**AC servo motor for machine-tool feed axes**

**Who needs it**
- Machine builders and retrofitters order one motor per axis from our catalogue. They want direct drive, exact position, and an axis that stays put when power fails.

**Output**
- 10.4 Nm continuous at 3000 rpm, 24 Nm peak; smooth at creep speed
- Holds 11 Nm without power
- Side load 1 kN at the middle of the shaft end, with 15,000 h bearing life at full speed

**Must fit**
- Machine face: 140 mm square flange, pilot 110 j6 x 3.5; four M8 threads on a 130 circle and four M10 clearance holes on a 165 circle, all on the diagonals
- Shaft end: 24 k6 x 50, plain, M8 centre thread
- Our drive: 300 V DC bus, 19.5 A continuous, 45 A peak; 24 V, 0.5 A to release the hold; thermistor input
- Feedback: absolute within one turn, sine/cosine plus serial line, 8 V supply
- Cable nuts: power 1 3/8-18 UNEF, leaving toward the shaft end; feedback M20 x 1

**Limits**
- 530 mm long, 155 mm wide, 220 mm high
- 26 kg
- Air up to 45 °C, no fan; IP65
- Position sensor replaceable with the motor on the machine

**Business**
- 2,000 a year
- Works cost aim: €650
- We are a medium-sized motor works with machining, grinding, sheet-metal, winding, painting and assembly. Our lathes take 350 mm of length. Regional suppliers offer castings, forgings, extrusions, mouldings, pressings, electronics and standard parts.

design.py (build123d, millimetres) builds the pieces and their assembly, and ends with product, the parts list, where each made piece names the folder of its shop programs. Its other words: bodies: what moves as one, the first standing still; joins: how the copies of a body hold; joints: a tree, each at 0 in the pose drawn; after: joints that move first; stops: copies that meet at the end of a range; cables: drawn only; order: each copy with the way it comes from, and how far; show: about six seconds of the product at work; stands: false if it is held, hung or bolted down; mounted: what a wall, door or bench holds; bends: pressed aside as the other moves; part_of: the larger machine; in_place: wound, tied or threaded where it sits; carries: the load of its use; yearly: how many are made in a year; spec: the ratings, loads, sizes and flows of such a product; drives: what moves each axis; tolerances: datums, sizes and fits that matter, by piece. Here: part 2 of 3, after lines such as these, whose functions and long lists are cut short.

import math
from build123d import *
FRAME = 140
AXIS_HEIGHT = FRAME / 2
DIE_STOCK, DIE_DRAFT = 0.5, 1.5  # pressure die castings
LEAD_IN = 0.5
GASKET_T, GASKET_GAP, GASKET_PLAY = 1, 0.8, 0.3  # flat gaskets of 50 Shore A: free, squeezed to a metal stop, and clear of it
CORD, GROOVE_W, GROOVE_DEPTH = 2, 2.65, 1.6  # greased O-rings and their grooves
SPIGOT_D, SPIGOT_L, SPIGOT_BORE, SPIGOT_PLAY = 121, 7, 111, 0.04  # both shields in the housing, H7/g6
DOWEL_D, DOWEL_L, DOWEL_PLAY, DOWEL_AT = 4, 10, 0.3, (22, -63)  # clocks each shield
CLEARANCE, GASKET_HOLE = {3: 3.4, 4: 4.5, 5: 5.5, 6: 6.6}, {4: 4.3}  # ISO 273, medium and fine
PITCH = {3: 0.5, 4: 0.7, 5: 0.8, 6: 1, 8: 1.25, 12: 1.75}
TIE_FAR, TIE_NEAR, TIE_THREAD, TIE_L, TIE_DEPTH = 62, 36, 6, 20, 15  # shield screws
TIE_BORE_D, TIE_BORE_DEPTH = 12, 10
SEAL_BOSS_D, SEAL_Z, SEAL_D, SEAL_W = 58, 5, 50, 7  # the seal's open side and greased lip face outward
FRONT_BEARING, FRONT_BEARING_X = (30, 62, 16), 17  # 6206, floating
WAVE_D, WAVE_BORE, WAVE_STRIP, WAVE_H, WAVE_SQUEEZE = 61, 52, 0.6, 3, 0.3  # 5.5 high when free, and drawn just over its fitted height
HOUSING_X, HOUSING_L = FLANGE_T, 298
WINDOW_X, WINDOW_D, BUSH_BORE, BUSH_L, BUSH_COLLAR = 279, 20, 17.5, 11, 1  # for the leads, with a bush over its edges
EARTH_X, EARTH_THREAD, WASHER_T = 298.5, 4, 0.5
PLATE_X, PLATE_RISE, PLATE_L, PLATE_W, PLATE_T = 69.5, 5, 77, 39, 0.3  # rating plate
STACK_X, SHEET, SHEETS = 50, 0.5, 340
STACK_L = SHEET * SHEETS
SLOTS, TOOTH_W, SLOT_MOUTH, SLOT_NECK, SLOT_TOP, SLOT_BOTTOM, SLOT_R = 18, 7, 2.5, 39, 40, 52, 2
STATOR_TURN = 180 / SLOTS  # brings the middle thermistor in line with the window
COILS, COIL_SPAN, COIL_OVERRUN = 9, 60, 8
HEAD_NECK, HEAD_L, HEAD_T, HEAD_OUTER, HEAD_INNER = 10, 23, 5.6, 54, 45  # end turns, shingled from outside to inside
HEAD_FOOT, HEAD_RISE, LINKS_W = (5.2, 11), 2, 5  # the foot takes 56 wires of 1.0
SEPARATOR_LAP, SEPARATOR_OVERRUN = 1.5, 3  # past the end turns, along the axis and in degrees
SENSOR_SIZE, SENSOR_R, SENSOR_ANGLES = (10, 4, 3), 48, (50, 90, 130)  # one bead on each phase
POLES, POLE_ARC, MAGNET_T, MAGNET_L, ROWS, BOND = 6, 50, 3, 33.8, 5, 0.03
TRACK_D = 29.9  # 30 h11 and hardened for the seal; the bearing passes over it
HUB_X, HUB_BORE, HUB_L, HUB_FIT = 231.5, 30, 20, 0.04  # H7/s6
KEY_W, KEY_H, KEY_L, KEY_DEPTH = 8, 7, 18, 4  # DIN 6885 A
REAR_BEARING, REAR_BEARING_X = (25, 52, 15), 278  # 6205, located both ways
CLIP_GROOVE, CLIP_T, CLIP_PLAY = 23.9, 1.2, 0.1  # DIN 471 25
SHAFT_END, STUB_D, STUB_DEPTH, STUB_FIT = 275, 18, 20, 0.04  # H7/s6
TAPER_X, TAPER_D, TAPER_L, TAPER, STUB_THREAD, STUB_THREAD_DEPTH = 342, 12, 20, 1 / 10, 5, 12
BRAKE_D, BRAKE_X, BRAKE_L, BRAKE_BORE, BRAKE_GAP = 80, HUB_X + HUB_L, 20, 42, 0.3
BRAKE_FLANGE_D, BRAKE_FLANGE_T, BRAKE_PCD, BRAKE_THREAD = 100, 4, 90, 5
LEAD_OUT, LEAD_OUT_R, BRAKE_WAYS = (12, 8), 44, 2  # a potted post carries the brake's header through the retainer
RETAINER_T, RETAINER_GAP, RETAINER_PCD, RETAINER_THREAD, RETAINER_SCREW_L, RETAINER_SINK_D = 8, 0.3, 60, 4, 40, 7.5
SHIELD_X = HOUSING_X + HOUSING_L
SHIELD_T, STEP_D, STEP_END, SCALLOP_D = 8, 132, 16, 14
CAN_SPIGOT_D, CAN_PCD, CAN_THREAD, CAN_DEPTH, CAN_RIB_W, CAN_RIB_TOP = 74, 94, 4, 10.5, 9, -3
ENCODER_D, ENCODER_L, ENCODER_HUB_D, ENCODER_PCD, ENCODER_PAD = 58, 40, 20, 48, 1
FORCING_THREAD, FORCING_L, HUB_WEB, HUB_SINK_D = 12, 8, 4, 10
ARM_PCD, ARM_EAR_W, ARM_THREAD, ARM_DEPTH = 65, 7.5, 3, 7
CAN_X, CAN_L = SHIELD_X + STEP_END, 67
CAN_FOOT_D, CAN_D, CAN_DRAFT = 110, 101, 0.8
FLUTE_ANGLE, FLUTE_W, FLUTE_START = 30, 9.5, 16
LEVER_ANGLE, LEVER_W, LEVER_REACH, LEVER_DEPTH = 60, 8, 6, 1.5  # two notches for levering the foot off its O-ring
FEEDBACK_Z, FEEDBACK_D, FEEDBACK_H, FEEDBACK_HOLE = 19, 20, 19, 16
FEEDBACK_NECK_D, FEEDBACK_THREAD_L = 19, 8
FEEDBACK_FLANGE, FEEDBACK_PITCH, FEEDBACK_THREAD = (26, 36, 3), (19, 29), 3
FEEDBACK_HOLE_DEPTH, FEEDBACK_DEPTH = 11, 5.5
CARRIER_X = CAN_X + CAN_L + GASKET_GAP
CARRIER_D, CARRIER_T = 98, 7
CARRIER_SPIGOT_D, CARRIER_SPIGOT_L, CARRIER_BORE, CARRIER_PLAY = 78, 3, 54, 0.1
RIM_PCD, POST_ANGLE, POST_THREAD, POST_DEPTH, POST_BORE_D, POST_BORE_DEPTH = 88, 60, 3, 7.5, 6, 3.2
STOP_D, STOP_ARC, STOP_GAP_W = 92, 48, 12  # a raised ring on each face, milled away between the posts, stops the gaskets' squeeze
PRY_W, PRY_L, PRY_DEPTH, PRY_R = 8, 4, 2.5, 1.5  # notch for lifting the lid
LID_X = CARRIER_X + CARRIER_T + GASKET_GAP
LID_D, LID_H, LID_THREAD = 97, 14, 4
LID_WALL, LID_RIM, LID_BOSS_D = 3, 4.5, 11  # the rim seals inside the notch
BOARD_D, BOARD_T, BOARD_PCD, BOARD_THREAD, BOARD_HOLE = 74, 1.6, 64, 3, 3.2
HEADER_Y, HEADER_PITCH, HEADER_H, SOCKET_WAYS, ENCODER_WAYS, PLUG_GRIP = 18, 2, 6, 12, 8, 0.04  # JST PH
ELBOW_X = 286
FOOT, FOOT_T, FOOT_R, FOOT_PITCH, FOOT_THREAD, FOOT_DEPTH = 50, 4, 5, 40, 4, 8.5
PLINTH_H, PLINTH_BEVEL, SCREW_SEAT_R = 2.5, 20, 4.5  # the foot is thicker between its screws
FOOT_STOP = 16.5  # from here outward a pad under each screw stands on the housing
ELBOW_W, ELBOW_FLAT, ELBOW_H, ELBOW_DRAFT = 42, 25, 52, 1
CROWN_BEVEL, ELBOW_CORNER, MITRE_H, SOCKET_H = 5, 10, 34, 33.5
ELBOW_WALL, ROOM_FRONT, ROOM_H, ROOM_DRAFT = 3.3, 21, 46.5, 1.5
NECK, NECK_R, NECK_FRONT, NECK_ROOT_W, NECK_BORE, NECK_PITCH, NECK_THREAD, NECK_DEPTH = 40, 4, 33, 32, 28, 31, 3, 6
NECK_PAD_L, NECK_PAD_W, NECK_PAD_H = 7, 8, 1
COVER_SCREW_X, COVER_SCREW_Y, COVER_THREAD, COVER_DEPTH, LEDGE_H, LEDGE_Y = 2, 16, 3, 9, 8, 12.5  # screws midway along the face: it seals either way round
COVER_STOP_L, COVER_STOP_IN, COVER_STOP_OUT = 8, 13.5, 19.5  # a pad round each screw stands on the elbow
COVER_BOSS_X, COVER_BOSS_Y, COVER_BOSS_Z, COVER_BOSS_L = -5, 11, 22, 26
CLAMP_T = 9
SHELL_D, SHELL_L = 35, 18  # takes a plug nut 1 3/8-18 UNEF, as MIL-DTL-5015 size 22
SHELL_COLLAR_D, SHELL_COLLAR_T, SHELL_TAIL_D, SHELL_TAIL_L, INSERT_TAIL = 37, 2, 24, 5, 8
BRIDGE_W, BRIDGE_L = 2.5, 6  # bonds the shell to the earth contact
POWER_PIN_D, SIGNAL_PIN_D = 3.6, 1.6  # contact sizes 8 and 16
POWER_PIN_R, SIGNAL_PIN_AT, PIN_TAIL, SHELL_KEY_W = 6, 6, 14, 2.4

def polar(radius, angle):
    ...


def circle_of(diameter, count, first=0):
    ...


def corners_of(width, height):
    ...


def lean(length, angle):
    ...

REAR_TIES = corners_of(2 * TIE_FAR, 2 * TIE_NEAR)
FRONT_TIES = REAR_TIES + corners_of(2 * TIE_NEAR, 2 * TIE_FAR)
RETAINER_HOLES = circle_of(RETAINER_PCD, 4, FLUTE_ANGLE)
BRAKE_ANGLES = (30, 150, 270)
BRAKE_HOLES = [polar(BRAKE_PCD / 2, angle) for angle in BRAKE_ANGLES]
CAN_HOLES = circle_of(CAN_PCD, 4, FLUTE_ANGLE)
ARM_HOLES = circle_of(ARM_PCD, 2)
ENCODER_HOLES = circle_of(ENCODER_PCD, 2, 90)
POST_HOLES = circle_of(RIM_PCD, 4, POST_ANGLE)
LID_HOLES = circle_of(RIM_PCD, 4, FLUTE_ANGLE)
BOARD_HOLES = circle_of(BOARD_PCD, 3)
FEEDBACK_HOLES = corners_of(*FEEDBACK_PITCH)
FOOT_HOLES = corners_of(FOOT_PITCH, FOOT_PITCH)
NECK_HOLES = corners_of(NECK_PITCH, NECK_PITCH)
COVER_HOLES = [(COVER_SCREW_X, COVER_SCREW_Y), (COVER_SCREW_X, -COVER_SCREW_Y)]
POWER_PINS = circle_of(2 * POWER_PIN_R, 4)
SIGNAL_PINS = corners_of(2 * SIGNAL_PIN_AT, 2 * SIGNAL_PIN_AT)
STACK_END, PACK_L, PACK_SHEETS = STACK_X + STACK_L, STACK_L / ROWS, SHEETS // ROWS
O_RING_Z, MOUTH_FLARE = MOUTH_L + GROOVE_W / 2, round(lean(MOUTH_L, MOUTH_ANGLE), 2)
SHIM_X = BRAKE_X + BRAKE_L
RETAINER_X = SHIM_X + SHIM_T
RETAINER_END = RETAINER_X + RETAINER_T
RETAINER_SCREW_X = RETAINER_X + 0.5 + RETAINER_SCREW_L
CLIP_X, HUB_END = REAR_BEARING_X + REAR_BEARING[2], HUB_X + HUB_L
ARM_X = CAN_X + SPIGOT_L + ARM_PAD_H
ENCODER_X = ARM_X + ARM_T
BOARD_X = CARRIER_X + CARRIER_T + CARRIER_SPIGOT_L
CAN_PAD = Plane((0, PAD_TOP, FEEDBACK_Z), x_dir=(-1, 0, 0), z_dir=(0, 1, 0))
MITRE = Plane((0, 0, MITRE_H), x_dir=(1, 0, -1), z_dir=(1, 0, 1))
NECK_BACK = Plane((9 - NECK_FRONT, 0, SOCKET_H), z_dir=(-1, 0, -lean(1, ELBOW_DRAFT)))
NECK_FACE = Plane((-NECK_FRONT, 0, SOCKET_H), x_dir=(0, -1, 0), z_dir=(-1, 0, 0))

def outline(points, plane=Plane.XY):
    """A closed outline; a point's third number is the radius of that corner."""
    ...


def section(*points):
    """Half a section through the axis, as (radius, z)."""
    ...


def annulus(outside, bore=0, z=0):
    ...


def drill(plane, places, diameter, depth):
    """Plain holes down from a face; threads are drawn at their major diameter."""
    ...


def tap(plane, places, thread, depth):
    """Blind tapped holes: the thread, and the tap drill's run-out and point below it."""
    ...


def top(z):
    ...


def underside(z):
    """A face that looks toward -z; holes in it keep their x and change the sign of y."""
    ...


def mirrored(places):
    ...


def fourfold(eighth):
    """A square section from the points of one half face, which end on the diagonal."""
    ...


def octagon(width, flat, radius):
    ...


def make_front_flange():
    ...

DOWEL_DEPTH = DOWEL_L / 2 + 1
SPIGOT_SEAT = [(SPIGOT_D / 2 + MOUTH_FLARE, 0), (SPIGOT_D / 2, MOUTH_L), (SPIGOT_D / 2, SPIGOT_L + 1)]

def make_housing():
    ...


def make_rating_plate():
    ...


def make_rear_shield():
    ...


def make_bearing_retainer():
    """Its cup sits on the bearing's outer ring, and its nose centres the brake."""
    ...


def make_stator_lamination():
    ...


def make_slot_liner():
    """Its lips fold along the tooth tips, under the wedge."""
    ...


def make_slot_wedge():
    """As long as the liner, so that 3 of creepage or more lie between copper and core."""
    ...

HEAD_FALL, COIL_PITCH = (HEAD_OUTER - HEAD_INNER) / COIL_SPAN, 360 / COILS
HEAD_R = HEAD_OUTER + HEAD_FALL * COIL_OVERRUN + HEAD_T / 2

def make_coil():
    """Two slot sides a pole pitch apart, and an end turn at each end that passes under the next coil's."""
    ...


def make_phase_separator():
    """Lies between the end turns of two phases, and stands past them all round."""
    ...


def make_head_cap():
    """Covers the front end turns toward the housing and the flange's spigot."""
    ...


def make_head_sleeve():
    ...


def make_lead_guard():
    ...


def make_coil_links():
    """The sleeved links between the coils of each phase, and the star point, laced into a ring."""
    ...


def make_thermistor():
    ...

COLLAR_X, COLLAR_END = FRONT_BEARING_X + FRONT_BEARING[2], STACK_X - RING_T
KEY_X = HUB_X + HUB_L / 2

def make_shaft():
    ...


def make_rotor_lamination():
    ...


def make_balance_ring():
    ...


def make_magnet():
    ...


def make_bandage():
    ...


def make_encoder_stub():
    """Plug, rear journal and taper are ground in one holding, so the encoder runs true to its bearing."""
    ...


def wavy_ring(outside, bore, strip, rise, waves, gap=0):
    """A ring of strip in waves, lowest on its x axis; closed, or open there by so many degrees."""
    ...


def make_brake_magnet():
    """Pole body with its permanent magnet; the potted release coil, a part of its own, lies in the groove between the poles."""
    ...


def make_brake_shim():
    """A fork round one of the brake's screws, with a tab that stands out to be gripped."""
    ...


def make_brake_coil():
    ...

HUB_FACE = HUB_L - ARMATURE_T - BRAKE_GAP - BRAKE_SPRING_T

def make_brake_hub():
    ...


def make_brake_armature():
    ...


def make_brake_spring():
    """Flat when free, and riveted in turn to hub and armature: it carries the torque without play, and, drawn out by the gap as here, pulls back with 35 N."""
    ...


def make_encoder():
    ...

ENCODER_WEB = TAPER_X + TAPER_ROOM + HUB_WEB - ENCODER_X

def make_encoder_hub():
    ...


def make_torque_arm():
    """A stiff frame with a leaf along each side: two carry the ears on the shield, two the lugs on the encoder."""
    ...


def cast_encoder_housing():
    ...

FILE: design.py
SEAT_R, CARRIER_R, CARRIER_END = CARRIER_SPIGOT_D / 2, (CARRIER_SPIGOT_D - CARRIER_PLAY) / 2, CARRIER_T + CARRIER_SPIGOT_L
CAN_FOOT_SEAT = [(r + (CAN_SPIGOT_D - SPIGOT_D) / 2, z) for r, z in SPIGOT_SEAT]
LID_SEAT = [(SEAT_R + 0.3, 0), (SEAT_R, 0.3), (SEAT_R, CARRIER_SPIGOT_L)]
CAN_RIM_SEAT = [(r, CAN_L - z) for r, z in LID_SEAT]
CARRIER_FRONT = [(CARRIER_R - LEAD_IN, -CARRIER_SPIGOT_L), (CARRIER_R, LEAD_IN - CARRIER_SPIGOT_L), (CARRIER_R, -GASKET_GAP),
                 (STOP_D / 2, -GASKET_GAP), (STOP_D / 2, 0), (CARRIER_D / 2, 0)]
CARRIER_BACK = [(r, CARRIER_T - z) for r, z in CARRIER_FRONT[::-1]]
STOP_GAP_R, STOP_GAP_STARTS = SEAT_R + 0.5 + STOP_GAP_W / 2, [POST_ANGLE + 45 - STOP_ARC / 2 + 90 * k for k in range(4)]


def stop_gaps(width, z=0):
    """Where the raised ring is milled away, and the gasket reaches in round the lid's screws."""
    with BuildSketch(top(z)) as gaps:
        for start in STOP_GAP_STARTS:
            SlotArc(Edge.make_circle(STOP_GAP_R, start_angle=start, end_angle=start + STOP_ARC), width)
    return gaps.sketch


def make_encoder_housing():
    with BuildPart() as can:
        add(cast_encoder_housing())
        revolve(section((0, -5), (FRAME, -5), (FRAME, 0), *CAN_FOOT_SEAT, (0, SPIGOT_L + 1)), Axis.Z, mode=Mode.SUBTRACT)
        revolve(section((0, CAN_L + 5), (FRAME, CAN_L + 5), (FRAME, CAN_L), *CAN_RIM_SEAT, (0, CAN_L - CARRIER_SPIGOT_L)), Axis.Z, mode=Mode.SUBTRACT)
        split(bisect_by=CAN_PAD, keep=Keep.BOTTOM)
        with BuildSketch():
            with PolarLocations(CAN_FOOT_D / 2, 2, LEVER_ANGLE):
                SlotOverall(2 * LEVER_REACH, LEVER_W)
        extrude(amount=LEVER_DEPTH, mode=Mode.SUBTRACT)
        drill(top(FLUTE_START), CAN_HOLES, CLEARANCE[CAN_THREAD], FLUTE_START)
        tap(top(CAN_L), POST_HOLES, POST_THREAD, POST_DEPTH)
        drill(CAN_PAD, [(0, 0)], FEEDBACK_HOLE, FEEDBACK_HOLE_DEPTH)
        tap(CAN_PAD, FEEDBACK_HOLES, FEEDBACK_THREAD, FEEDBACK_DEPTH)
    return can.part


def make_board_carrier():
    with BuildPart() as carrier:
        revolve(section((CARRIER_BORE / 2, -CARRIER_SPIGOT_L), *CARRIER_FRONT, *CARRIER_BACK, (CARRIER_BORE / 2, CARRIER_END)), Axis.Z)
        for z in (-GASKET_GAP, CARRIER_T):
            extrude(stop_gaps(STOP_GAP_W, z), GASKET_GAP, dir=(0, 0, 1), mode=Mode.SUBTRACT)
        drill(top(CARRIER_T), LID_HOLES, LID_THREAD, CARRIER_T)
        drill(top(CARRIER_T), POST_HOLES, CLEARANCE[POST_THREAD], CARRIER_END)
        drill(top(CARRIER_T + GASKET_GAP), POST_HOLES, POST_BORE_D, POST_BORE_DEPTH + GASKET_GAP)
        drill(top(CARRIER_END), BOARD_HOLES, BOARD_THREAD, CARRIER_END + CARRIER_SPIGOT_L)
        with BuildSketch(top(CARRIER_T)):
            with Locations((-CARRIER_D / 2, 0)):
                RectangleRounded(2 * PRY_DEPTH, PRY_W, PRY_R)
        extrude(amount=-PRY_L, mode=Mode.SUBTRACT)
    return carrier.part


def make_carrier_gasket():
    with BuildPart() as gasket:
        with BuildSketch():
            add(annulus(CARRIER_D, STOP_D + 2 * GASKET_PLAY))
            add(stop_gaps(STOP_GAP_W - 2 * GASKET_PLAY))
            Circle(CARRIER_D / 2, mode=Mode.INTERSECT)
        extrude(amount=GASKET_T, dir=(0, 0, 1))
        drill(top(GASKET_T), LID_HOLES, GASKET_HOLE[LID_THREAD], GASKET_T)
    return gasket.part


def cast_lid():
    with BuildPart() as lid:
        extrude(annulus(LID_D, z=-DIE_STOCK), LID_H + DIE_STOCK, taper=DIE_DRAFT)
        fillet(lid.edges().group_by(Axis.Z)[-1], 1)
        with BuildSketch(top(-DIE_STOCK)) as room:
            Circle(LID_D / 2 - LID_RIM)
            with Locations(*LID_HOLES):
                Circle(LID_BOSS_D / 2, mode=Mode.SUBTRACT)
            fillet([v for v in room.vertices() if math.hypot(v.X, v.Y) > LID_D / 2 - LID_RIM - 1e-6 and abs(v.Y) > 1], 3)
        extrude(amount=LID_H - LID_WALL + DIE_STOCK, taper=2.5, mode=Mode.SUBTRACT)
        fillet(lid.edges().filter_by_position(Axis.Z, LID_H - LID_WALL - 0.01, LID_H - LID_WALL + 0.01), 1)
        with BuildSketch(top(-DIE_STOCK)):
            with Locations(*LID_HOLES):
                Circle(CLEARANCE[LID_THREAD] / 2 + 0.4)
        extrude(amount=LID_H + DIE_STOCK, taper=DIE_DRAFT, mode=Mode.SUBTRACT)
    return lid.part


def make_lid():
    with BuildPart() as lid:
        add(cast_lid())
        revolve(section((0, -1), (FRAME, -1), (FRAME, 0), *LID_SEAT, (0, CARRIER_SPIGOT_L)), Axis.Z, mode=Mode.SUBTRACT)
    return lid.part


def header_pins(ways, y):
    return [((k - (ways - 1) / 2) * HEADER_PITCH, y) for k in range(ways)]


def make_feedback_board():
    with BuildPart() as board:
        extrude(annulus(BOARD_D), BOARD_T)
        drill(top(BOARD_T), BOARD_HOLES, BOARD_HOLE, BOARD_T)
    return board.part


def make_header(ways):
    length = (ways + 1) * HEADER_PITCH
    with BuildPart() as header:
        Box(length, 4.5, HEADER_H, align=(Align.CENTER, Align.CENTER, Align.MIN))
        with BuildSketch(top(HEADER_H)):
            Rectangle(length - 1, 3.5)
            with Locations((0, 2)):
                Rectangle(2, 1)  # keyway
        extrude(amount=1.5 - HEADER_H, mode=Mode.SUBTRACT)
    return header.part


def make_plug(ways):
    with BuildPart() as plug:
        with BuildSketch(top(1.5)):
            Rectangle((ways + 1) * HEADER_PITCH - 1, 3.5 + PLUG_GRIP)
            with Locations((0, 1.75)):
                Rectangle(2, 1)  # key
        extrude(amount=HEADER_H + 0.5)
    return plug.part


def make_feedback_socket():
    width, length, thickness = FEEDBACK_FLANGE
    neck = FEEDBACK_H - FEEDBACK_THREAD_L
    with BuildPart() as socket:
        with BuildSketch():
            RectangleRounded(width, length, 3)
        extrude(amount=thickness)
        revolve(section((0, -9), (FEEDBACK_HOLE / 2 - 0.5, -9), (FEEDBACK_HOLE / 2 - 0.5, 0), (FEEDBACK_NECK_D / 2, 0),
                        (FEEDBACK_NECK_D / 2, neck), (FEEDBACK_D / 2, neck), (FEEDBACK_D / 2, FEEDBACK_H - 0.7),
                        (FEEDBACK_D / 2 - 0.7, FEEDBACK_H), (FEEDBACK_D / 2 - 1.5, FEEDBACK_H), (FEEDBACK_D / 2 - 1.5, 11), (0, 11)), Axis.Z)
        with BuildSketch(top(11)):
            with Locations(*circle_of(12, 9), *circle_of(4.5, 3)):
                Circle(0.5)
        extrude(amount=7)
        drill(top(thickness), FEEDBACK_HOLES, CLEARANCE[FEEDBACK_THREAD], thickness)
    return socket.part


def make_feedback_gasket():
    with BuildPart() as gasket:
        with BuildSketch():
            RectangleRounded(*FEEDBACK_FLANGE[:2], 3)
            Circle(FEEDBACK_HOLE / 2, mode=Mode.SUBTRACT)
        extrude(amount=GASKET_T)
        drill(top(GASKET_T), FEEDBACK_HOLES, CLEARANCE[FEEDBACK_THREAD], GASKET_T)
    return gasket.part


# ---- Power elbow
COVER_H = (ELBOW_W / 2 + ELBOW_H - MITRE_H - ELBOW_CORNER) / math.sqrt(2)
ROOM_HALF, ROOM_FLAT, ROOM_NECK = ELBOW_W / 2 - ELBOW_WALL, ELBOW_FLAT / 2 - 0.4 * ELBOW_WALL, NECK_ROOT_W / 2 - ELBOW_WALL
ROOM_SIDE = [(ROOM_HALF, ROOM_FLAT), (ROOM_FLAT, ROOM_HALF), (-ROOM_FLAT, ROOM_HALF), (ROOM_NECK - ROOM_HALF - ROOM_FLAT, ROOM_NECK), (-ROOM_FRONT, ROOM_NECK)]
ROOM_PLAN = [(*p, 2.5) for p in ROOM_SIDE + mirrored(ROOM_SIDE[::-1])]


def elbow_skin():
    """The outside of elbow and cover together: an octagonal tower with a bevelled crown."""
    half, flat = ELBOW_W / 2, ELBOW_FLAT / 2
    crown = [(-half, 0), (half, 0), (half, ELBOW_H - CROWN_BEVEL), (flat, ELBOW_H, 2), (-flat, ELBOW_H, 2), (-half, ELBOW_H - CROWN_BEVEL)]
    with BuildPart() as skin:
        extrude(outline(octagon(ELBOW_W, ELBOW_FLAT, 1), top(FOOT_T)), ELBOW_H, taper=ELBOW_DRAFT)
        extrude(outline(crown, Plane.YZ), ELBOW_W, both=True, mode=Mode.INTERSECT)
        split(bisect_by=MITRE.offset(COVER_H), keep=Keep.BOTTOM)
    return skin.part


def elbow_room():
    """The lead chamber, which the core forms from below, with a boss for each cover screw."""
    with BuildPart() as room:
        extrude(outline(ROOM_PLAN, top(-DIE_STOCK)), ROOM_H + DIE_STOCK, taper=ROOM_DRAFT)
        with BuildSketch(top(COVER_BOSS_Z)):
            with Locations((COVER_BOSS_X, COVER_BOSS_Y + 5), (COVER_BOSS_X, -COVER_BOSS_Y - 5)):
                RectangleRounded(COVER_BOSS_L, 10, 2)
        extrude(amount=ELBOW_H - COVER_BOSS_Z, taper=-2, mode=Mode.SUBTRACT)
    return room.part


def neck_core():
    with BuildPart() as core:
        with BuildSketch(NECK_FACE.offset(DIE_STOCK)):
            Circle(NECK_BORE / 2)
        extrude(amount=ROOM_FRONT - 1.6 - NECK_FRONT - DIE_STOCK, taper=2.5)
    return core.part


def cast_elbow():
    stock = DIE_STOCK
    plinth, seat = FOOT - 2 * lean(FOOT_T + stock, DIE_DRAFT), FOOT - FOOT_PITCH + 2 * SCREW_SEAT_R
    with BuildPart() as neck:
        with BuildSketch(NECK_FACE.offset(-10)):
            RectangleRounded(NECK, NECK, NECK_R)
        extrude(amount=10 + stock, taper=DIE_DRAFT)
        # the raised pad on its top
        with BuildSketch(NECK_FACE.offset(-10)):
            with Locations((0, NECK / 2)):
                RectangleRounded(NECK_PAD_W, 2 * NECK_PAD_H, 0.5)
        extrude(amount=NECK_PAD_L + 1, taper=DIE_DRAFT)
        split(bisect_by=NECK_BACK)
        with BuildSketch(NECK_FACE.offset(stock)):
            with Locations(*NECK_HOLES):
                Circle((NECK_THREAD - PITCH[NECK_THREAD]) / 2)
        extrude(amount=-NECK_DEPTH - 1, taper=DIE_DRAFT, mode=Mode.SUBTRACT)
    with BuildPart() as elbow:
        # the neck's root stands on the foot
        with BuildSketch(top(FOOT_T)):
            Rectangle(NECK_FRONT, NECK_ROOT_W, align=(Align.MAX, Align.CENTER))
        extrude(amount=ELBOW_H - FOOT_T, taper=ELBOW_DRAFT)
        split(bisect_by=Plane.YZ.offset(-ELBOW_FLAT / 2), keep=Keep.BOTTOM)
        split(bisect_by=NECK_BACK, keep=Keep.BOTTOM)
        add([neck.part, elbow_skin()])
        extrude(outline([(*p, FOOT_R) for p in corners_of(FOOT, FOOT)], top(-stock)), FOOT_T + stock, taper=DIE_DRAFT)
        # the plinth between the screws' seats
        with BuildSketch(top(FOOT_T)):
            Rectangle(plinth, plinth)
            with Locations(*corners_of(FOOT, FOOT)):
                RectangleRounded(seat, seat, SCREW_SEAT_R, mode=Mode.SUBTRACT)
        extrude(amount=PLINTH_H, taper=PLINTH_BEVEL)
        # the pads under the screws
        with BuildSketch(top(-stock)):
            RectangleRounded(FOOT, FOOT, FOOT_R)
            Rectangle(FOOT, 2 * (FOOT_STOP - stock), mode=Mode.SUBTRACT)
            Rectangle(2 * (FOOT_STOP - stock), FOOT, mode=Mode.SUBTRACT)
        extrude(amount=-GASKET_GAP)
        split(bisect_by=MITRE.offset(stock), keep=Keep.BOTTOM)
        add([elbow_room(), neck_core()], mode=Mode.SUBTRACT)
    return elbow.part


def make_elbow():
    with BuildPart() as elbow:
        add(cast_elbow())
        for face in (underside(-GASKET_GAP), MITRE, NECK_FACE):
            split(bisect_by=face, keep=Keep.BOTTOM)
        with BuildSketch():
            Rectangle(2 * FOOT, 2 * FOOT_STOP)
            Rectangle(2 * FOOT_STOP, 2 * FOOT)
        extrude(amount=-GASKET_GAP, mode=Mode.SUBTRACT)
        drill(top(FOOT_T), FOOT_HOLES, CLEARANCE[FOOT_THREAD], FOOT_T + GASKET_GAP)
        tap(MITRE, COVER_HOLES, COVER_THREAD, COVER_DEPTH)
        tap(NECK_FACE, NECK_HOLES, NECK_THREAD, NECK_DEPTH)
    return elbow.part


def cover_room(height):
    """The cover's hollow at that height above its mouth, as (along the slope, across)."""
    high = (ELBOW_H - MITRE_H - ELBOW_WALL) * math.sqrt(2) - GASKET_GAP - height
    low = (ELBOW_W / 2 - ELBOW_WALL - 0.5) * math.sqrt(2) - GASKET_GAP - height
    side = LEDGE_Y - 2.5 - lean(height, 3)
    return [(-high, -side, 2), (low, -side, 2), (low, side, 2), (-high, side, 2)]


def cover_hollow():
    """The room for the leads' bend."""
    crown = COVER_H - GASKET_GAP - ELBOW_WALL
    with BuildPart() as hollow:
        loft([outline(cover_room(0), top(-DIE_STOCK)).face(), outline(cover_room(crown + DIE_STOCK), top(crown)).face()], ruled=True)
    return hollow.part


def cover_stops(margin, z):
    with BuildSketch(top(z)) as stops:
        with Locations(*[(COVER_SCREW_X, way * (COVER_STOP_IN + COVER_STOP_OUT) / 2) for way in (1, -1)]):
            Rectangle(COVER_STOP_L + 2 * margin, COVER_STOP_OUT - COVER_STOP_IN + 2 * margin)
    return stops.sketch


def cast_elbow_cover():
    seat = MITRE.offset(GASKET_GAP)
    with BuildPart() as cover:
        add(seat.to_local_coords(elbow_skin()))
        split(bisect_by=top(-DIE_STOCK))
        extrude(cover_stops(DIE_STOCK, -DIE_STOCK), -GASKET_GAP)
        # a ledge for the screw on each side
        with BuildSketch(top(LEDGE_H + 20)):
            with Locations((0, LEDGE_Y + 9.5), (0, -LEDGE_Y - 9.5)):
                Rectangle(80, 20)
        extrude(amount=-20, taper=DIE_DRAFT, mode=Mode.SUBTRACT)
        add(cover_hollow(), mode=Mode.SUBTRACT)
    return cover.part


def make_elbow_cover():
    with BuildPart() as cover:
        add(cast_elbow_cover())
        split(bisect_by=Plane.XY)
        extrude(cover_stops(0, 0), -GASKET_GAP)
        drill(top(LEDGE_H), COVER_HOLES, CLEARANCE[COVER_THREAD], LEDGE_H + GASKET_GAP)
    return cover.part


COLLAR_SEAT = SHELL_COLLAR_T + GASKET_GAP


def make_socket_flange():
    """Stands on the elbow's neck, and presses the power socket's collar on its gasket."""
    with BuildPart() as flange:
        with BuildSketch():
            RectangleRounded(NECK, NECK, NECK_R)
        extrude(amount=CLAMP_T, taper=DIE_DRAFT)
        with BuildSketch():
            Circle(SHELL_COLLAR_D / 2 + 0.2)
            Rectangle(NECK, SHELL_D + 0.7, mode=Mode.INTERSECT)  # two flats key the socket
        extrude(amount=COLLAR_SEAT, taper=3, mode=Mode.SUBTRACT)
        extrude(annulus(SHELL_D + 0.8, z=CLAMP_T), COLLAR_SEAT - CLAMP_T, taper=2.5, mode=Mode.SUBTRACT)
        with BuildSketch():
            with Locations(*NECK_HOLES):
                Circle(CLEARANCE[NECK_THREAD] / 2 + 0.2)
        extrude(amount=CLAMP_T, taper=DIE_DRAFT, mode=Mode.SUBTRACT)
    return flange.part


SHELL_END = CLAMP_T - GASKET_GAP + SHELL_L
INSERT_FACE = SHELL_END - 13


def make_power_socket():
    r = SHELL_D / 2
    with BuildPart() as shell:
        revolve(section((SHELL_TAIL_D / 2 - 1.5, -SHELL_TAIL_L), (SHELL_TAIL_D / 2, -SHELL_TAIL_L), (SHELL_TAIL_D / 2, 0), (SHELL_COLLAR_D / 2, 0),
                        (SHELL_COLLAR_D / 2, SHELL_COLLAR_T), (r, SHELL_COLLAR_T), (r, SHELL_END - 0.8), (r - 0.8, SHELL_END), (r - 2, SHELL_END),
                        (r - 2, SHELL_COLLAR_T + 1), (SHELL_TAIL_D / 2 - 1.5, SHELL_COLLAR_T + 1)), Axis.Z)
        with BuildSketch(top(SHELL_COLLAR_T + 1)):
            with Locations((0, r - 2.5)):
                Rectangle(SHELL_KEY_W, 2)  # keys the insert and the plug
        extrude(amount=SHELL_END - SHELL_COLLAR_T - 2)
        with BuildSketch():
            with Locations((0, r + 1.1), (0, -r - 1.1)):
                Rectangle(SHELL_D, 2)  # flats on the collar
        extrude(amount=SHELL_COLLAR_T, mode=Mode.SUBTRACT)
    return shell.part


def make_earth_bridge():
    """Joins the earth contact to the shell, in a slot of the insert."""
    with BuildPart() as bridge:
        with BuildSketch(top(-INSERT_TAIL)):
            with Locations(POWER_PINS[1]):
                Rectangle(BRIDGE_W, SHELL_TAIL_D / 2, align=(Align.CENTER, Align.MIN))
                Circle(POWER_PIN_D / 2, mode=Mode.SUBTRACT)
            Circle(SHELL_TAIL_D / 2 - 1.5, mode=Mode.INTERSECT)
        extrude(amount=BRIDGE_L)
    return bridge.part


def make_socket_insert():
    bridge = make_earth_bridge()
    with BuildPart() as insert:
        revolve(section((0, -INSERT_TAIL), (SHELL_TAIL_D / 2 - 1.5, -INSERT_TAIL), (SHELL_TAIL_D / 2 - 1.5, SHELL_COLLAR_T + 1),
                        (SHELL_D / 2 - 2, SHELL_COLLAR_T + 1), (SHELL_D / 2 - 2, INSERT_FACE), (0, INSERT_FACE)), Axis.Z)
        with BuildSketch(top(INSERT_FACE)):
            with Locations((0, SHELL_D / 2 - 2.5)):
                Rectangle(SHELL_KEY_W, 2)
        extrude(amount=SHELL_COLLAR_T + 1 - INSERT_FACE, mode=Mode.SUBTRACT)
        drill(top(INSERT_FACE), POWER_PINS, POWER_PIN_D, INSERT_FACE + INSERT_TAIL)
        drill(top(INSERT_FACE), SIGNAL_PINS, SIGNAL_PIN_D, INSERT_FACE + INSERT_TAIL)
        add(bridge, mode=Mode.SUBTRACT)
    return insert.part


def make_contact(diameter):
    r = diameter / 2
    with BuildPart() as contact:
        revolve(section((0, -PIN_TAIL), (r + 0.4, -PIN_TAIL), (r + 0.4, -INSERT_TAIL), (r, -INSERT_TAIL), (r, SHELL_END - 3, 0.7), (0, SHELL_END - 3)), Axis.Z)
    return contact.part


SOCKET_GASKET_D = SHELL_D - 0.5


def make_socket_gasket():
    with BuildPart() as gasket:
        extrude(annulus(SOCKET_GASKET_D, NECK_BORE), GASKET_T)
    return gasket.part


FOOT_GASKET = fourfold([(FOOT_STOP - GASKET_PLAY, FOOT / 2, 1), (FOOT_STOP - GASKET_PLAY, FOOT_STOP - GASKET_PLAY, 0.5)])


def make_foot_gasket():
    with BuildPart() as gasket:
        extrude(outline(FOOT_GASKET), GASKET_T)
        extrude(outline(ROOM_PLAN), GASKET_T, mode=Mode.SUBTRACT)
    return gasket.part


# The elbow's outline where the mitre cuts it: from the crown, along the side and round the stop, to the back.
MITRE_RIM = [(x * math.sqrt(2), y, 1) for x, y in (
    (MITRE_H - ELBOW_H + 0.3, ELBOW_FLAT / 2), (MITRE_H - ELBOW_H + CROWN_BEVEL, ELBOW_W / 2 - 0.7), (ELBOW_FLAT / 2 - 0.3, ELBOW_W / 2 - 0.7), (ELBOW_W / 2 - 0.5, ELBOW_FLAT / 2 - 0.3))]
STOP_NOTCH = [(COVER_SCREW_X + way * (COVER_STOP_L / 2 + GASKET_PLAY), y, 0.5)
              for way, y in ((-1, MITRE_RIM[1][1]), (-1, COVER_STOP_IN - GASKET_PLAY), (1, COVER_STOP_IN - GASKET_PLAY), (1, MITRE_RIM[1][1]))]
COVER_GASKET_HALF = MITRE_RIM[:2] + STOP_NOTCH + MITRE_RIM[2:]
COVER_GASKET = COVER_GASKET_HALF + [(x, -y, r) for x, y, r in COVER_GASKET_HALF[::-1]]
COVER_GASKET_WINDOW = cover_room(0)


def make_cover_gasket():
    with BuildPart() as gasket:
        extrude(outline(COVER_GASKET), GASKET_T)
        extrude(outline(COVER_GASKET_WINDOW), GASKET_T, mode=Mode.SUBTRACT)
    return gasket.part


def make_lead_bush():
    with BuildPart() as bush:
        extrude(annulus(WINDOW_D - 0.1, BUSH_BORE), -BUSH_L)
        extrude(annulus(WINDOW_D + 2 * BUSH_COLLAR, BUSH_BORE), BUSH_COLLAR)
        fillet(bush.edges().filter_by(GeomType.CIRCLE).group_by(SortBy.RADIUS)[0], 0.5)
    return bush.part


LUG_T, LUG_REACH, LUG_H = 0.8, 6.2, 11

def make_earth_lug():
    with BuildPart() as lug:
        with BuildSketch():
            Circle(4)
            Rectangle(LUG_REACH + 1, 3.6, align=(Align.MAX, Align.CENTER))
            Circle(2.15, mode=Mode.SUBTRACT)
        extrude(amount=LUG_T)
        with Locations((-LUG_REACH, 0, LUG_T)):
            Cylinder(1.8, LUG_H - LUG_T, align=(Align.CENTER, Align.CENTER, Align.MIN))
    return lug.part


# ---- Standard parts
SOCKET_HEADS = {3: (5.5, 2.5), 4: (7, 3), 5: (8.5, 4), 6: (10, 5)}  # ISO 4762: head and key


def make_cap_screw(d, length):
    head, key = SOCKET_HEADS[d]
    with BuildPart() as screw:
        revolve(section((0, -length), (0.4 * d, -length), (d / 2, 0.1 * d - length), (d / 2, 0), (head / 2, 0), (head / 2, 0.9 * d), (head / 2 - 0.08 * d, d), (0, d)), Axis.Z)
        with BuildSketch(top(d)):
            RegularPolygon(key / 2, 6, major_radius=False)
        extrude(amount=-0.55 * d, mode=Mode.SUBTRACT)
    return screw.part


def make_lock_washer():
    with BuildPart() as washer:
        extrude(annulus(2 * EARTH_THREAD, GASKET_HOLE[EARTH_THREAD]), WASHER_T)
    return washer.part


def make_dowel():
    with BuildPart() as dowel:
        extrude(annulus(DOWEL_D), DOWEL_L)
        chamfer(dowel.edges().filter_by(GeomType.CIRCLE), 0.4)
    return dowel.part


def raceway(bore, outside, width, play):
    """The inner ring's outside with its ball track, from front to back."""
    r, ball = bore / 2 + 0.16 * (outside - bore) + play, 0.15 * (outside - bore)
    return [(r, width / 2 - 0.7 * ball), (r - 0.5 * ball, width / 2, 0.8 * ball), (r, width / 2 + 0.7 * ball)]


def make_inner_ring(bore, outside, width):
    track = raceway(bore, outside, width, 0)
    r, land = bore / 2, track[0][0]
    with BuildPart() as ring:
        revolve(section((r, 0.6), (r + 0.6, 0), (land, 0), *track, (land, width), (r + 0.6, width), (r, width - 0.6)), Axis.Z)
    return ring.part


def make_outer_ring(bore, outside, width):
    """Outer ring, with the balls and both steel caps drawn as one band that lies back from its faces."""
    track = raceway(bore, outside, width, 0.04)
    inner, lip, r = track[0][0], outside / 2 - 0.14 * (outside - bore), outside / 2
    with BuildPart() as ring:
        revolve(section((inner, 0.4), (lip, 0.4), (lip, 0), (r - 0.6, 0), (r, 0.6), (r, width - 0.6), (r - 0.6, width), (lip, width), (lip, width - 0.4),
                        (inner, width - 0.4), *track[::-1]), Axis.Z)
    return ring.part


def make_wave_spring():
    return wavy_ring(WAVE_D, WAVE_BORE, WAVE_STRIP, WAVE_H + WAVE_SQUEEZE - WAVE_STRIP, 4, gap=2)


def make_shaft_seal():
    shaft, r = TRACK_D / 2, SEAL_D / 2
    with BuildPart() as seal:
        revolve(section((shaft + 1, 0), (r - 0.5, 0), (r, 0.5), (r, SEAL_W - 0.5), (r - 0.5, SEAL_W), (r - 2, SEAL_W), (r - 2, 2), (shaft + 3, 2),
                        (shaft + 3, SEAL_W - 1), (shaft + 1, SEAL_W - 1), (shaft, SEAL_W - 2), (shaft, SEAL_W - 2.5), (shaft + 1, 2)), Axis.Z)
    return seal.part


def make_o_ring(bore):
    with BuildPart() as ring:
        Torus((bore + CORD) / 2, CORD / 2)
    return ring.part


def make_circlip(groove, thickness):
    with BuildPart() as clip:
        with BuildSketch():
            with Locations((0, -0.6)):
                Circle(groove / 2 + 2.4)
            with Locations((0, groove / 2 + 1.5)):
                RectangleRounded(10, 5.5, 2)
            Circle(groove / 2, mode=Mode.SUBTRACT)
            Rectangle(1.5, groove, align=(Align.CENTER, Align.MIN), mode=Mode.SUBTRACT)
            with Locations((2.8, groove / 2 + 2), (-2.8, groove / 2 + 2)):
                Circle(1, mode=Mode.SUBTRACT)
        extrude(amount=thickness)
    return clip.part


def make_key():
    with BuildPart() as key:
        with BuildSketch(Plane((0, 0, 0), x_dir=(0, 0, 1), z_dir=(0, 1, 0))):
            SlotOverall(KEY_L, KEY_W)
        extrude(amount=KEY_H)
    return key.part


# ---- Places in the motor
AXIS = Plane((0, 0, AXIS_HEIGHT), x_dir=(0, 1, 0), z_dir=(1, 0, 0)).location
FLIP = Rot(180, 0, 0)
ELBOW = Pos(ELBOW_X, 0, FRAME + GASKET_GAP)
COVER = ELBOW * MITRE.offset(GASKET_GAP).location
SOCKET = ELBOW * NECK_FACE.offset(GASKET_GAP).location
FEEDBACK = AXIS * Pos(0, 0, CAN_X) * CAN_PAD.offset(GASKET_GAP).location
UNDER = Pos(0, 0, -(GASKET_T + GASKET_GAP) / 2)  # a gasket below that face
SEPARATOR_X = (STACK_X - HEAD_L - SEPARATOR_LAP, STACK_END + HEAD_NECK - SEPARATOR_LAP)


def at(x, place=(0, 0), turn=0):
    return AXIS * Pos(*place, x) * Rot(0, 0, turn)


def row_turn(row):
    return (row - (ROWS - 1) / 2) * 360 / SLOTS / ROWS


if __name__ == "__main__":
    stator_lamination, rotor_lamination = make_stator_lamination(), make_rotor_lamination()
    liner, wedge, coil, separator, thermistor = make_slot_liner(), make_slot_wedge(), make_coil(), make_phase_separator(), make_thermistor()
    magnet, balance_ring, shim = make_magnet(), make_balance_ring(), make_brake_shim()
    dowel, o_ring, carrier_gasket = make_dowel(), make_o_ring(SPIGOT_D - 2 * GROOVE_DEPTH), make_carrier_gasket()
    power_contact, signal_contact = make_contact(POWER_PIN_D), make_contact(SIGNAL_PIN_D)
    shield_screw, retainer_screw, brake_screw = make_cap_screw(TIE_THREAD, TIE_L), make_cap_screw(RETAINER_THREAD, RETAINER_SCREW_L), make_cap_screw(BRAKE_THREAD, 10)
    can_screw, lid_screw, foot_screw = make_cap_screw(CAN_THREAD, 25), make_cap_screw(LID_THREAD, 20), make_cap_screw(FOOT_THREAD, 12)
    m3x6, m3x8, m3x10, m3x14, m3x16 = (make_cap_screw(3, length) for length in (6, 8, 10, 14, 16))
    assembly = Compound(children=[
        at(HOUSING_X) * make_housing(),  # Housing-1
        at(0) * make_front_flange(),  # Front flange-1
        at(SHIELD_X) * make_rear_shield(),  # Rear shield-1
        *[at(TIE_BORE_DEPTH, p) * FLIP * shield_screw for p in FRONT_TIES],  # Shield screw
        *[at(SHIELD_X + SHIELD_T, p) * shield_screw for p in REAR_TIES],  # Shield screw
        *[at(x, DOWEL_AT) * dowel for x in (HOUSING_X + DOWEL_DEPTH - DOWEL_L, SHIELD_X - DOWEL_DEPTH)],  # Dowel
        *[at(x) * o_ring for x in (HOUSING_X + O_RING_Z, SHIELD_X - O_RING_Z)],  # Shield O-ring
        Pos(PLATE_X, -FRAME / 2, AXIS_HEIGHT + PLATE_RISE) * Rot(90, 0, 0) * make_rating_plate(),  # Rating plate-1
        *[at(STACK_X + k * SHEET, turn=STATOR_TURN) * stator_lamination for k in range(SHEETS)],  # Stator lamination
        *[at(STACK_X, turn=STATOR_TURN + k * 360 / SLOTS) * liner for k in range(SLOTS)],  # Slot liner
        *[at(STACK_X, turn=STATOR_TURN + k * 360 / SLOTS) * wedge for k in range(SLOTS)],  # Slot wedge
        *[at(STACK_X + STACK_L / 2, turn=STATOR_TURN + k * COIL_PITCH) * coil for k in range(COILS)],  # Coil
        *[at(x, turn=STATOR_TURN + k * COIL_PITCH) * separator for x in SEPARATOR_X for k in range(COILS)],  # Phase separator
        at(STACK_X) * FLIP * make_head_cap(),  # Head cap-1
        at(STACK_END) * make_head_sleeve(),  # Head sleeve-1
        at(STACK_END + HEAD_L) * make_lead_guard(),  # Lead guard-1
        at(STACK_END + HEAD_L) * make_coil_links(),  # Coil links-1
        *[at(STACK_END + HEAD_L, polar(SENSOR_R, angle), angle + 90) * thermistor for angle in SENSOR_ANGLES],  # Thermistor
        at(0) * make_shaft(),  # Shaft-1
        *[at(STACK_X + k * SHEET, turn=row_turn(k // PACK_SHEETS)) * rotor_lamination for k in range(SHEETS)],  # Rotor lamination
        *[at(x) * balance_ring for x in (COLLAR_END, STACK_END)],  # Balance ring
        *[at(STACK_X + row * PACK_L + (PACK_L - MAGNET_L) / 2, turn=pole * 360 / POLES + row_turn(row)) * magnet for row in range(ROWS) for pole in range(POLES)],  # Magnet
        at(STACK_X) * make_bandage(),  # Bandage-1
        at(SHAFT_END) * make_encoder_stub(),  # Encoder stub-1
        at(SEAL_Z + SEAL_W) * FLIP * make_shaft_seal(),  # Shaft seal-1
        at(FRONT_BEARING_X - WAVE_H - WAVE_SQUEEZE / 2) * make_wave_spring(),  # Wave spring-1
        at(FRONT_BEARING_X) * make_inner_ring(*FRONT_BEARING),  # Front bearing inner ring-1
        at(FRONT_BEARING_X) * make_outer_ring(*FRONT_BEARING),  # Front bearing outer ring-1
        at(REAR_BEARING_X) * make_inner_ring(*REAR_BEARING),  # Rear bearing inner ring-1
        at(REAR_BEARING_X) * make_outer_ring(*REAR_BEARING),  # Rear bearing outer ring-1
        at(CLIP_X) * make_circlip(CLIP_GROOVE, CLIP_T),  # Bearing circlip-1
        at(RETAINER_X) * make_bearing_retainer(),  # Bearing retainer-1
        *[at(RETAINER_SCREW_X, p) * retainer_screw for p in RETAINER_HOLES],  # Retainer screw
        at(KEY_X, (0, HUB_BORE / 2 - KEY_DEPTH)) * make_key(),  # Key-1
        at(HUB_X) * make_brake_hub(),  # Brake hub-1
        at(HUB_X + HUB_FACE) * make_brake_spring(),  # Brake spring-1
        at(BRAKE_X) * make_brake_armature(),  # Brake armature-1
        at(BRAKE_X) * make_brake_magnet(),  # Brake magnet-1
        at(BRAKE_X) * make_brake_coil(),  # Brake coil-1
        at(RETAINER_END, (0, LEAD_OUT_R)) * make_header(BRAKE_WAYS),  # Brake header-1
        at(RETAINER_END, (0, LEAD_OUT_R)) * make_plug(BRAKE_WAYS),  # Brake plug-1
        *[at(SHIM_X, p, angle) * shim for p, angle in zip(BRAKE_HOLES, BRAKE_ANGLES)],  # Brake shim
        *[at(SHIM_X - BRAKE_FLANGE_T, p) * FLIP * brake_screw for p in BRAKE_HOLES],  # Brake screw
        at(ENCODER_X) * make_encoder(),  # Encoder-1
        at(ENCODER_X) * make_encoder_hub(),  # Encoder hub-1
        at(ENCODER_X + ENCODER_WEB) * make_cap_screw(STUB_THREAD, 16),  # Encoder screw-1
        at(ARM_X) * make_torque_arm(),  # Torque arm-1
        *[at(ARM_X, p) * FLIP * m3x6 for p in ENCODER_HOLES],  # Arm screw
        *[at(ENCODER_X, p) * m3x6 for p in ARM_HOLES],  # Arm screw
        at(CAN_X + O_RING_Z) * make_o_ring(CAN_SPIGOT_D - 2 * GROOVE_DEPTH),  # Encoder O-ring-1
        at(CAN_X) * make_encoder_housing(),  # Encoder housing-1
        *[at(CAN_X + FLUTE_START, p) * can_screw for p in CAN_HOLES],  # Encoder housing screw
        FEEDBACK * UNDER * make_feedback_gasket(),  # Feedback gasket-1
        FEEDBACK * make_feedback_socket(),  # Feedback socket-1
        *[FEEDBACK * Pos(*p, FEEDBACK_FLANGE[2]) * m3x8 for p in FEEDBACK_HOLES],  # Feedback socket screw
        *[at(x) * UNDER * carrier_gasket for x in (CARRIER_X, LID_X)],  # Carrier gasket
        at(CARRIER_X) * make_board_carrier(),  # Board carrier-1
        *[at(CARRIER_X + CARRIER_T - POST_BORE_DEPTH, p) * m3x10 for p in POST_HOLES],  # Carrier screw
        at(BOARD_X) * make_feedback_board(),  # Feedback board-1
        *[at(BOARD_X + BOARD_T, p) * m3x8 for p in BOARD_HOLES],  # Board screw
        at(BOARD_X, (0, HEADER_Y)) * FLIP * make_header(SOCKET_WAYS),  # Socket header-1
        at(BOARD_X, (0, HEADER_Y)) * FLIP * make_plug(SOCKET_WAYS),  # Socket plug-1
        at(BOARD_X, (0, -HEADER_Y)) * FLIP * make_header(ENCODER_WAYS),  # Encoder header-1
        at(BOARD_X, (0, -HEADER_Y)) * FLIP * make_plug(ENCODER_WAYS),  # Encoder plug-1
        at(LID_X) * make_lid(),  # Lid-1
        *[at(LID_X + LID_H, p) * lid_screw for p in LID_HOLES],  # Lid screw
        Pos(EARTH_X, 0, FRAME) * make_earth_lug(),  # Earth lug-1
        Pos(EARTH_X, 0, FRAME + LUG_T) * make_lock_washer(),  # Earth washer-1
        Pos(EARTH_X, 0, FRAME + LUG_T + WASHER_T) * make_cap_screw(EARTH_THREAD, 8),  # Earth screw-1
        Pos(WINDOW_X, 0, FRAME) * make_lead_bush(),  # Lead bush-1
        ELBOW * UNDER * make_foot_gasket(),  # Foot gasket-1
        ELBOW * make_elbow(),  # Elbow-1
        *[ELBOW * Pos(*p, FOOT_T) * foot_screw for p in FOOT_HOLES],  # Foot screw
        COVER * UNDER * make_cover_gasket(),  # Cover gasket-1
        COVER * make_elbow_cover(),  # Elbow cover-1
        *[COVER * Pos(*p, LEDGE_H) * m3x16 for p in COVER_HOLES],  # Cover screw
        SOCKET * UNDER * make_socket_gasket(),  # Socket gasket-1
        SOCKET * make_power_socket(),  # Power socket-1
        SOCKET * make_socket_insert(),  # Socket insert-1
        SOCKET * make_earth_bridge(),  # Earth bridge-1
        *[SOCKET * Pos(*p) * power_contact for p in POWER_PINS],  # Power contact
        *[SOCKET * Pos(*p) * signal_contact for p in SIGNAL_PINS],  # Signal contact
        SOCKET * Pos(0, 0, -GASKET_GAP) * make_socket_flange(),  # Socket flange-1
        *[SOCKET * Pos(*p, CLAMP_T - GASKET_GAP) * m3x14 for p in NECK_HOLES],  # Socket screw
    ])


def copies(name, last, first=1):
    return [f"{name}-{k}" for k in range(first, last + 1)]


def made(folder, material, finish, **more):
    return {"folder": folder, "material": material, "finish": finish, **more}


def bought(name, material, finish, grams=None, **more):
    return {"bought": name, "material": material, "finish": finish, **({"grams": grams} if grams else {}), **more}


def screw(size):
    return {"bought": f"ISO4762 {size}", "finish": "blackened steel"}


def female(d, start, end):
    return {"male": False, "d": d, "pitch": PITCH[d], "from": start, "to": end}


def lead(d, finish, *corners):
    """A lead on the frame through corners (x, y, height above the axis), bent at a little over three diameters."""
    points = [Vector(x, y, AXIS_HEIGHT + z) for x, y, z in corners]
    ways = [(b - a).normalized() for a, b in zip(points, points[1:])]
    through = [(points[0], ways[0])]
    for corner, into, out in zip(points[1:], ways, ways[1:]):
        reach = lean(3.3 * d, into.get_angle(out) / 2)
        through += [(corner - into * reach, into), (corner + out * reach, out)]
    through.append((points[-1], ways[-1]))
    return {"d": d, "finish": finish, "through": [["frame", [round(v, 2) for v in p], [round(v, 3) for v in way]] for p, way in through]}


def power_lead(d, finish, pin, bow, *corners):
    """From a contact of the power socket, in a slack bow toward so far behind the elbow's middle, and on through the corners."""
    y, z = pin[0], FRAME / 2 + GASKET_GAP + SOCKET_H + pin[1]
    return lead(d, finish, (TAIL_X, y, z), (ELBOW_X + bow, y, z), *corners)


def window(x, y, level):
    """The corners of a lead that goes down through the bush, so far from its middle, to that height above the axis."""
    return (WINDOW_X + x, y, FRAME / 2 + 9), (WINDOW_X + x, y, level)


def put(names, way=None, travel=0):
    return {"put": [names] if isinstance(names, str) else names, **({"from": list(way), "travel": travel} if way else {})}


FORWARD, BACK, UP = (-1, 0, 0), (1, 0, 0), (0, 0, 1)
SLANT = tuple(MITRE.z_dir)
LOOP_X, LOOP_R = ENCODER_X + ENCODER_L + ENCODER_PAD + 10, 35
TAIL_X, LINKS_X, PLUG_X = ELBOW_X - NECK_FRONT - GASKET_GAP + PIN_TAIL, STACK_END + HEAD_L + LINKS_W, BOARD_X - HEADER_H - 2
LINKS_R, SENSOR_X, BRAKE_PLUG_X = HEAD_R - LINKS_W / 2, STACK_END + HEAD_L + SENSOR_SIZE[2], RETAINER_END + HEADER_H + 2
PAINT, NITRILE, ARAMID = "#151413 paint", "black rubber", "#e8dcb0 plastic"
STATOR, CORE = copies("Stator lamination", SHEETS), copies("Rotor lamination", SHEETS)
LINERS, WEDGES, WINDING, MAGNETS = copies("Slot liner", SLOTS), copies("Slot wedge", SLOTS), copies("Coil", COILS), copies("Magnet", ROWS * POLES)
SEPARATORS, SENSORS, CONTACTS = copies("Phase separator", 2 * COILS), copies("Thermistor", 3), copies("Power contact", 4) + copies("Signal contact", 4)
PACKS = [CORE[row * PACK_SHEETS:(row + 1) * PACK_SHEETS] for row in range(ROWS)]
FLOATING_BEARING = "ball bearing 6206-2Z C3, 30 x 62 x 16, polyurea grease for life, 150 C"
LOCATED_BEARING = "ball bearing 6205-2Z C3, 25 x 52 x 15, polyurea grease for life, 150 C"
BRAKE = "permanent-magnet holding brake 11 Nm, 24 V 0.5 A"
BRAKE_ROTOR = "armature set for permanent-magnet holding brake 11 Nm, hub 30 H7"
ENCODER = "optical absolute single-turn encoder 58, 5 V 0.1 A, sine and cosine, taper hub 1:10 with M12 forcing thread"
POWER_SOCKET = "power socket with collar and earthed shell, 1 3/8-18 UNEF, snap-in crimp contacts 4 x 46 A and 4 x 13 A, 500 V"

product = {
    "name": "AC servo motor, 140 flange, 10.4 Nm, 3000 rpm, with holding brake",
    "yearly": 2000,
    "part_of": "machine tool feed axis",
    "pieces": {
        "Housing": made("housing", "aluminium 6063-T6", PAINT),
        "Front flange": made("front_flange", "aluminium A356", PAINT, inside="aluminium"),  # its mounting face is bare too
        "Rear shield": made("rear_shield", "aluminium A356", PAINT),
        "Rating plate": made("rating_plate", "PET", "#3c3a35 plastic"),
        "Stator lamination": made("stator_lamination", "electrical steel M400-50A", "steel"),
        "Rotor lamination": made("rotor_lamination", "electrical steel M400-50A", "steel"),
        "Shaft": made("shaft", "steel C45", "steel"),
        "Encoder stub": made("encoder_stub", "steel C45", "steel"),
        "Balance ring": made("balance_ring", "aluminium 6061-T6", "aluminium"),
        "Bearing retainer": made("bearing_retainer", "free-cutting steel 11SMnPb30", "zinc steel"),
        "Brake shim": made("brake_shim", "stainless steel 304", "stainless steel"),
        "Torque arm": made("torque_arm", "stainless spring steel 301", "stainless steel"),
        "Encoder housing": made("encoder_housing", "aluminium A356", PAINT),
        "Board carrier": made("board_carrier", "aluminium 6061-T6", PAINT),
        "Lid": made("lid", "aluminium A380", PAINT),
        "Feedback board": made("feedback_board", "FR4", "green plastic"),
        "Elbow": made("elbow", "aluminium A380", PAINT),
        "Elbow cover": made("elbow_cover", "aluminium A380", PAINT),
        "Socket flange": made("socket_flange", "aluminium A380", PAINT),
        "Carrier gasket": made("carrier_gasket", "rubber NBR", NITRILE),
        "Foot gasket": made("foot_gasket", "rubber NBR", NITRILE),
        "Cover gasket": made("cover_gasket", "rubber NBR", NITRILE),
        "Socket gasket": made("socket_gasket", "rubber NBR", NITRILE),
        "Slot liner": bought("aramid slot liner 0.25, class F", "aramid paper", ARAMID, 1.5),
        "Phase separator": bought("aramid phase paper 0.25, class F", "aramid paper", ARAMID, 0.15),
        "Head cap": bought("aramid end-turn cap 0.25, class F", "aramid paper", ARAMID, 2.5),
        "Head sleeve": bought("aramid end-turn band 0.25 x 28, class F", "aramid paper", ARAMID, 2.5),
        "Lead guard": bought("aramid board collar 0.8, class F", "aramid paper", ARAMID, 3),
        "Slot wedge": bought("glass-epoxy slot wedge 7 x 1.7 x 176", "glass laminate", "#c9c27a plastic", 3.5),
        "Coil": bought("enamelled copper wire 1.0, class F: motor coil of 8 turns, 7 in hand", "copper", "copper", 220),
        "Coil links": bought("enamelled copper wire in glass sleeving: coil links and star point", "copper", "#d8c9a0 plastic", 45),
        "Thermistor": bought("bead of a triple PTC thermistor 145 C, DIN 44082", "ceramic", "#e6e6e0 plastic", 1),
        "Magnet": bought("arc magnet NdFeB N35UH, R37 x R34 x 50 deg x 33.8", "NdFeB", "nickel", 23.4),
        "Bandage": bought("glass banding tape with epoxy, three layers", "glass fibre", "#d9d3a8 plastic", 26),
        "Front bearing inner ring": bought(FLOATING_BEARING, "steel", "steel", 60),
        "Front bearing outer ring": bought(FLOATING_BEARING, "steel", "steel", 140),
        "Rear bearing inner ring": bought(LOCATED_BEARING, "steel", "steel", 40),
        "Rear bearing outer ring": bought(LOCATED_BEARING, "steel", "steel", 90),
        "Wave spring": bought("wave spring washer 61 x 52 x 0.6 for bearing 6206, free height 5.5, 225 N at 3", "spring steel", "blackened steel", flexible=True),
        "Shaft seal": bought("shaft seal DIN 3760 A 30 x 50 x 7 FKM, stainless spring", "rubber FKM", "#3a1c0c rubber", 14),
        "Bearing circlip": bought("circlip DIN 471 25 x 1.2", "spring steel", "blackened steel", flexible=True),
        "Key": bought("parallel key DIN 6885 A 8 x 7 x 18", "steel C45", "steel"),
        "Shield O-ring": {"bought": "ORING 116x2"},  # both sizes are drawn as stretched into their grooves
        "Encoder O-ring": {"bought": "ORING 70x2"},
        "Dowel": {"bought": "ISO2338 4x10"},
        "Brake magnet": bought(BRAKE, "steel", "zinc steel", 510),
        "Brake coil": bought(BRAKE, "copper", "copper", 85),
        "Brake header": bought(BRAKE, "PPS-GF40", "black plastic", 0.3),
        "Brake plug": bought("keyed plug, 2 ways, pitch 2, 3 A, 150 C", "PPS-GF40", "black plastic", 0.3),
        "Brake hub": bought(BRAKE_ROTOR, "steel", "blackened steel", 215),
        "Brake spring": bought(BRAKE_ROTOR, "spring steel", "steel", 7, flexible=True),
        "Brake armature": bought(BRAKE_ROTOR, "steel", "steel", 130),
        "Encoder": bought(ENCODER, "aluminium", "aluminium", 190, threads=[female(ARM_THREAD, [*p, 0], [*p, 8]) for p in ENCODER_HOLES]),
        "Encoder hub": bought(ENCODER, "stainless steel", "stainless steel", 70, threads=[female(FORCING_THREAD, [0, 0, ENCODER_L - FORCING_L], [0, 0, ENCODER_L])]),
        "Socket header": bought("header JST B12B-PH-K, 12 ways", "PA6", "white plastic", 1),
        "Socket plug": bought("plug JST PHR-12, 12 ways", "PA6", "white plastic", 1),
        "Encoder header": bought("header JST B8B-PH-K, 8 ways", "PA6", "white plastic", 0.7),
        "Encoder plug": bought("plug JST PHR-8, 8 ways", "PA6", "white plastic", 0.7),
        "Feedback socket": bought("flange socket, 12 contacts, M20 x 1, IP65", "brass", "nickel", 40),
        "Feedback gasket": bought("flange gasket of the 12-contact socket", "rubber NBR", NITRILE),
        "Power socket": bought(POWER_SOCKET, "brass", "nickel", 60),
        "Socket insert": bought(POWER_SOCKET, "PBT-GF30 V0", "grey plastic", 17),
        "Earth bridge": bought(POWER_SOCKET, "brass", "silver", 0.4),
        "Power contact": bought(POWER_SOCKET, "brass", "silver", 2.7),
        "Signal contact": bought(POWER_SOCKET, "brass", "silver", 0.7),
        "Earth lug": bought("ring terminal DIN 46234 4-2.5, angled", "copper", "tin", 1.2),
        "Earth washer": bought("serrated lock washer DIN 6798 A 4.3", "spring steel", "zinc steel"),
        "Lead bush": bought("insulating collar bush 20 x 17.5 x 11", "PA6", "white plastic"),
        "Shield screw": screw("M6x20"),
        "Retainer screw": screw("M4x40"),
        "Brake screw": screw("M5x10"),
        "Encoder screw": screw("M5x16"),
        "Arm screw": screw("M3x6"),
        "Encoder housing screw": screw("M4x25"),
        "Feedback socket screw": screw("M3x8"),
        "Carrier screw": screw("M3x10"),
        "Board screw": screw("M3x8"),
        "Lid screw": screw("M4x20"),
        "Earth screw": screw("M4x8"),
        "Foot screw": screw("M4x12"),
        "Cover screw": screw("M3x16"),
        "Socket screw": screw("M3x14"),
    },
    "bodies": {
        "frame": ["Housing-1"],
        "rotor": ["Shaft-1", *CORE, *MAGNETS, *copies("Balance ring", 2), "Bandage-1", "Front bearing inner ring-1", "Rear bearing inner ring-1",
                  "Bearing circlip-1", "Key-1", "Brake hub-1", "Brake spring-1", "Encoder stub-1", "Encoder hub-1", "Encoder screw-1"],
        "armature": ["Brake armature-1"],
    },
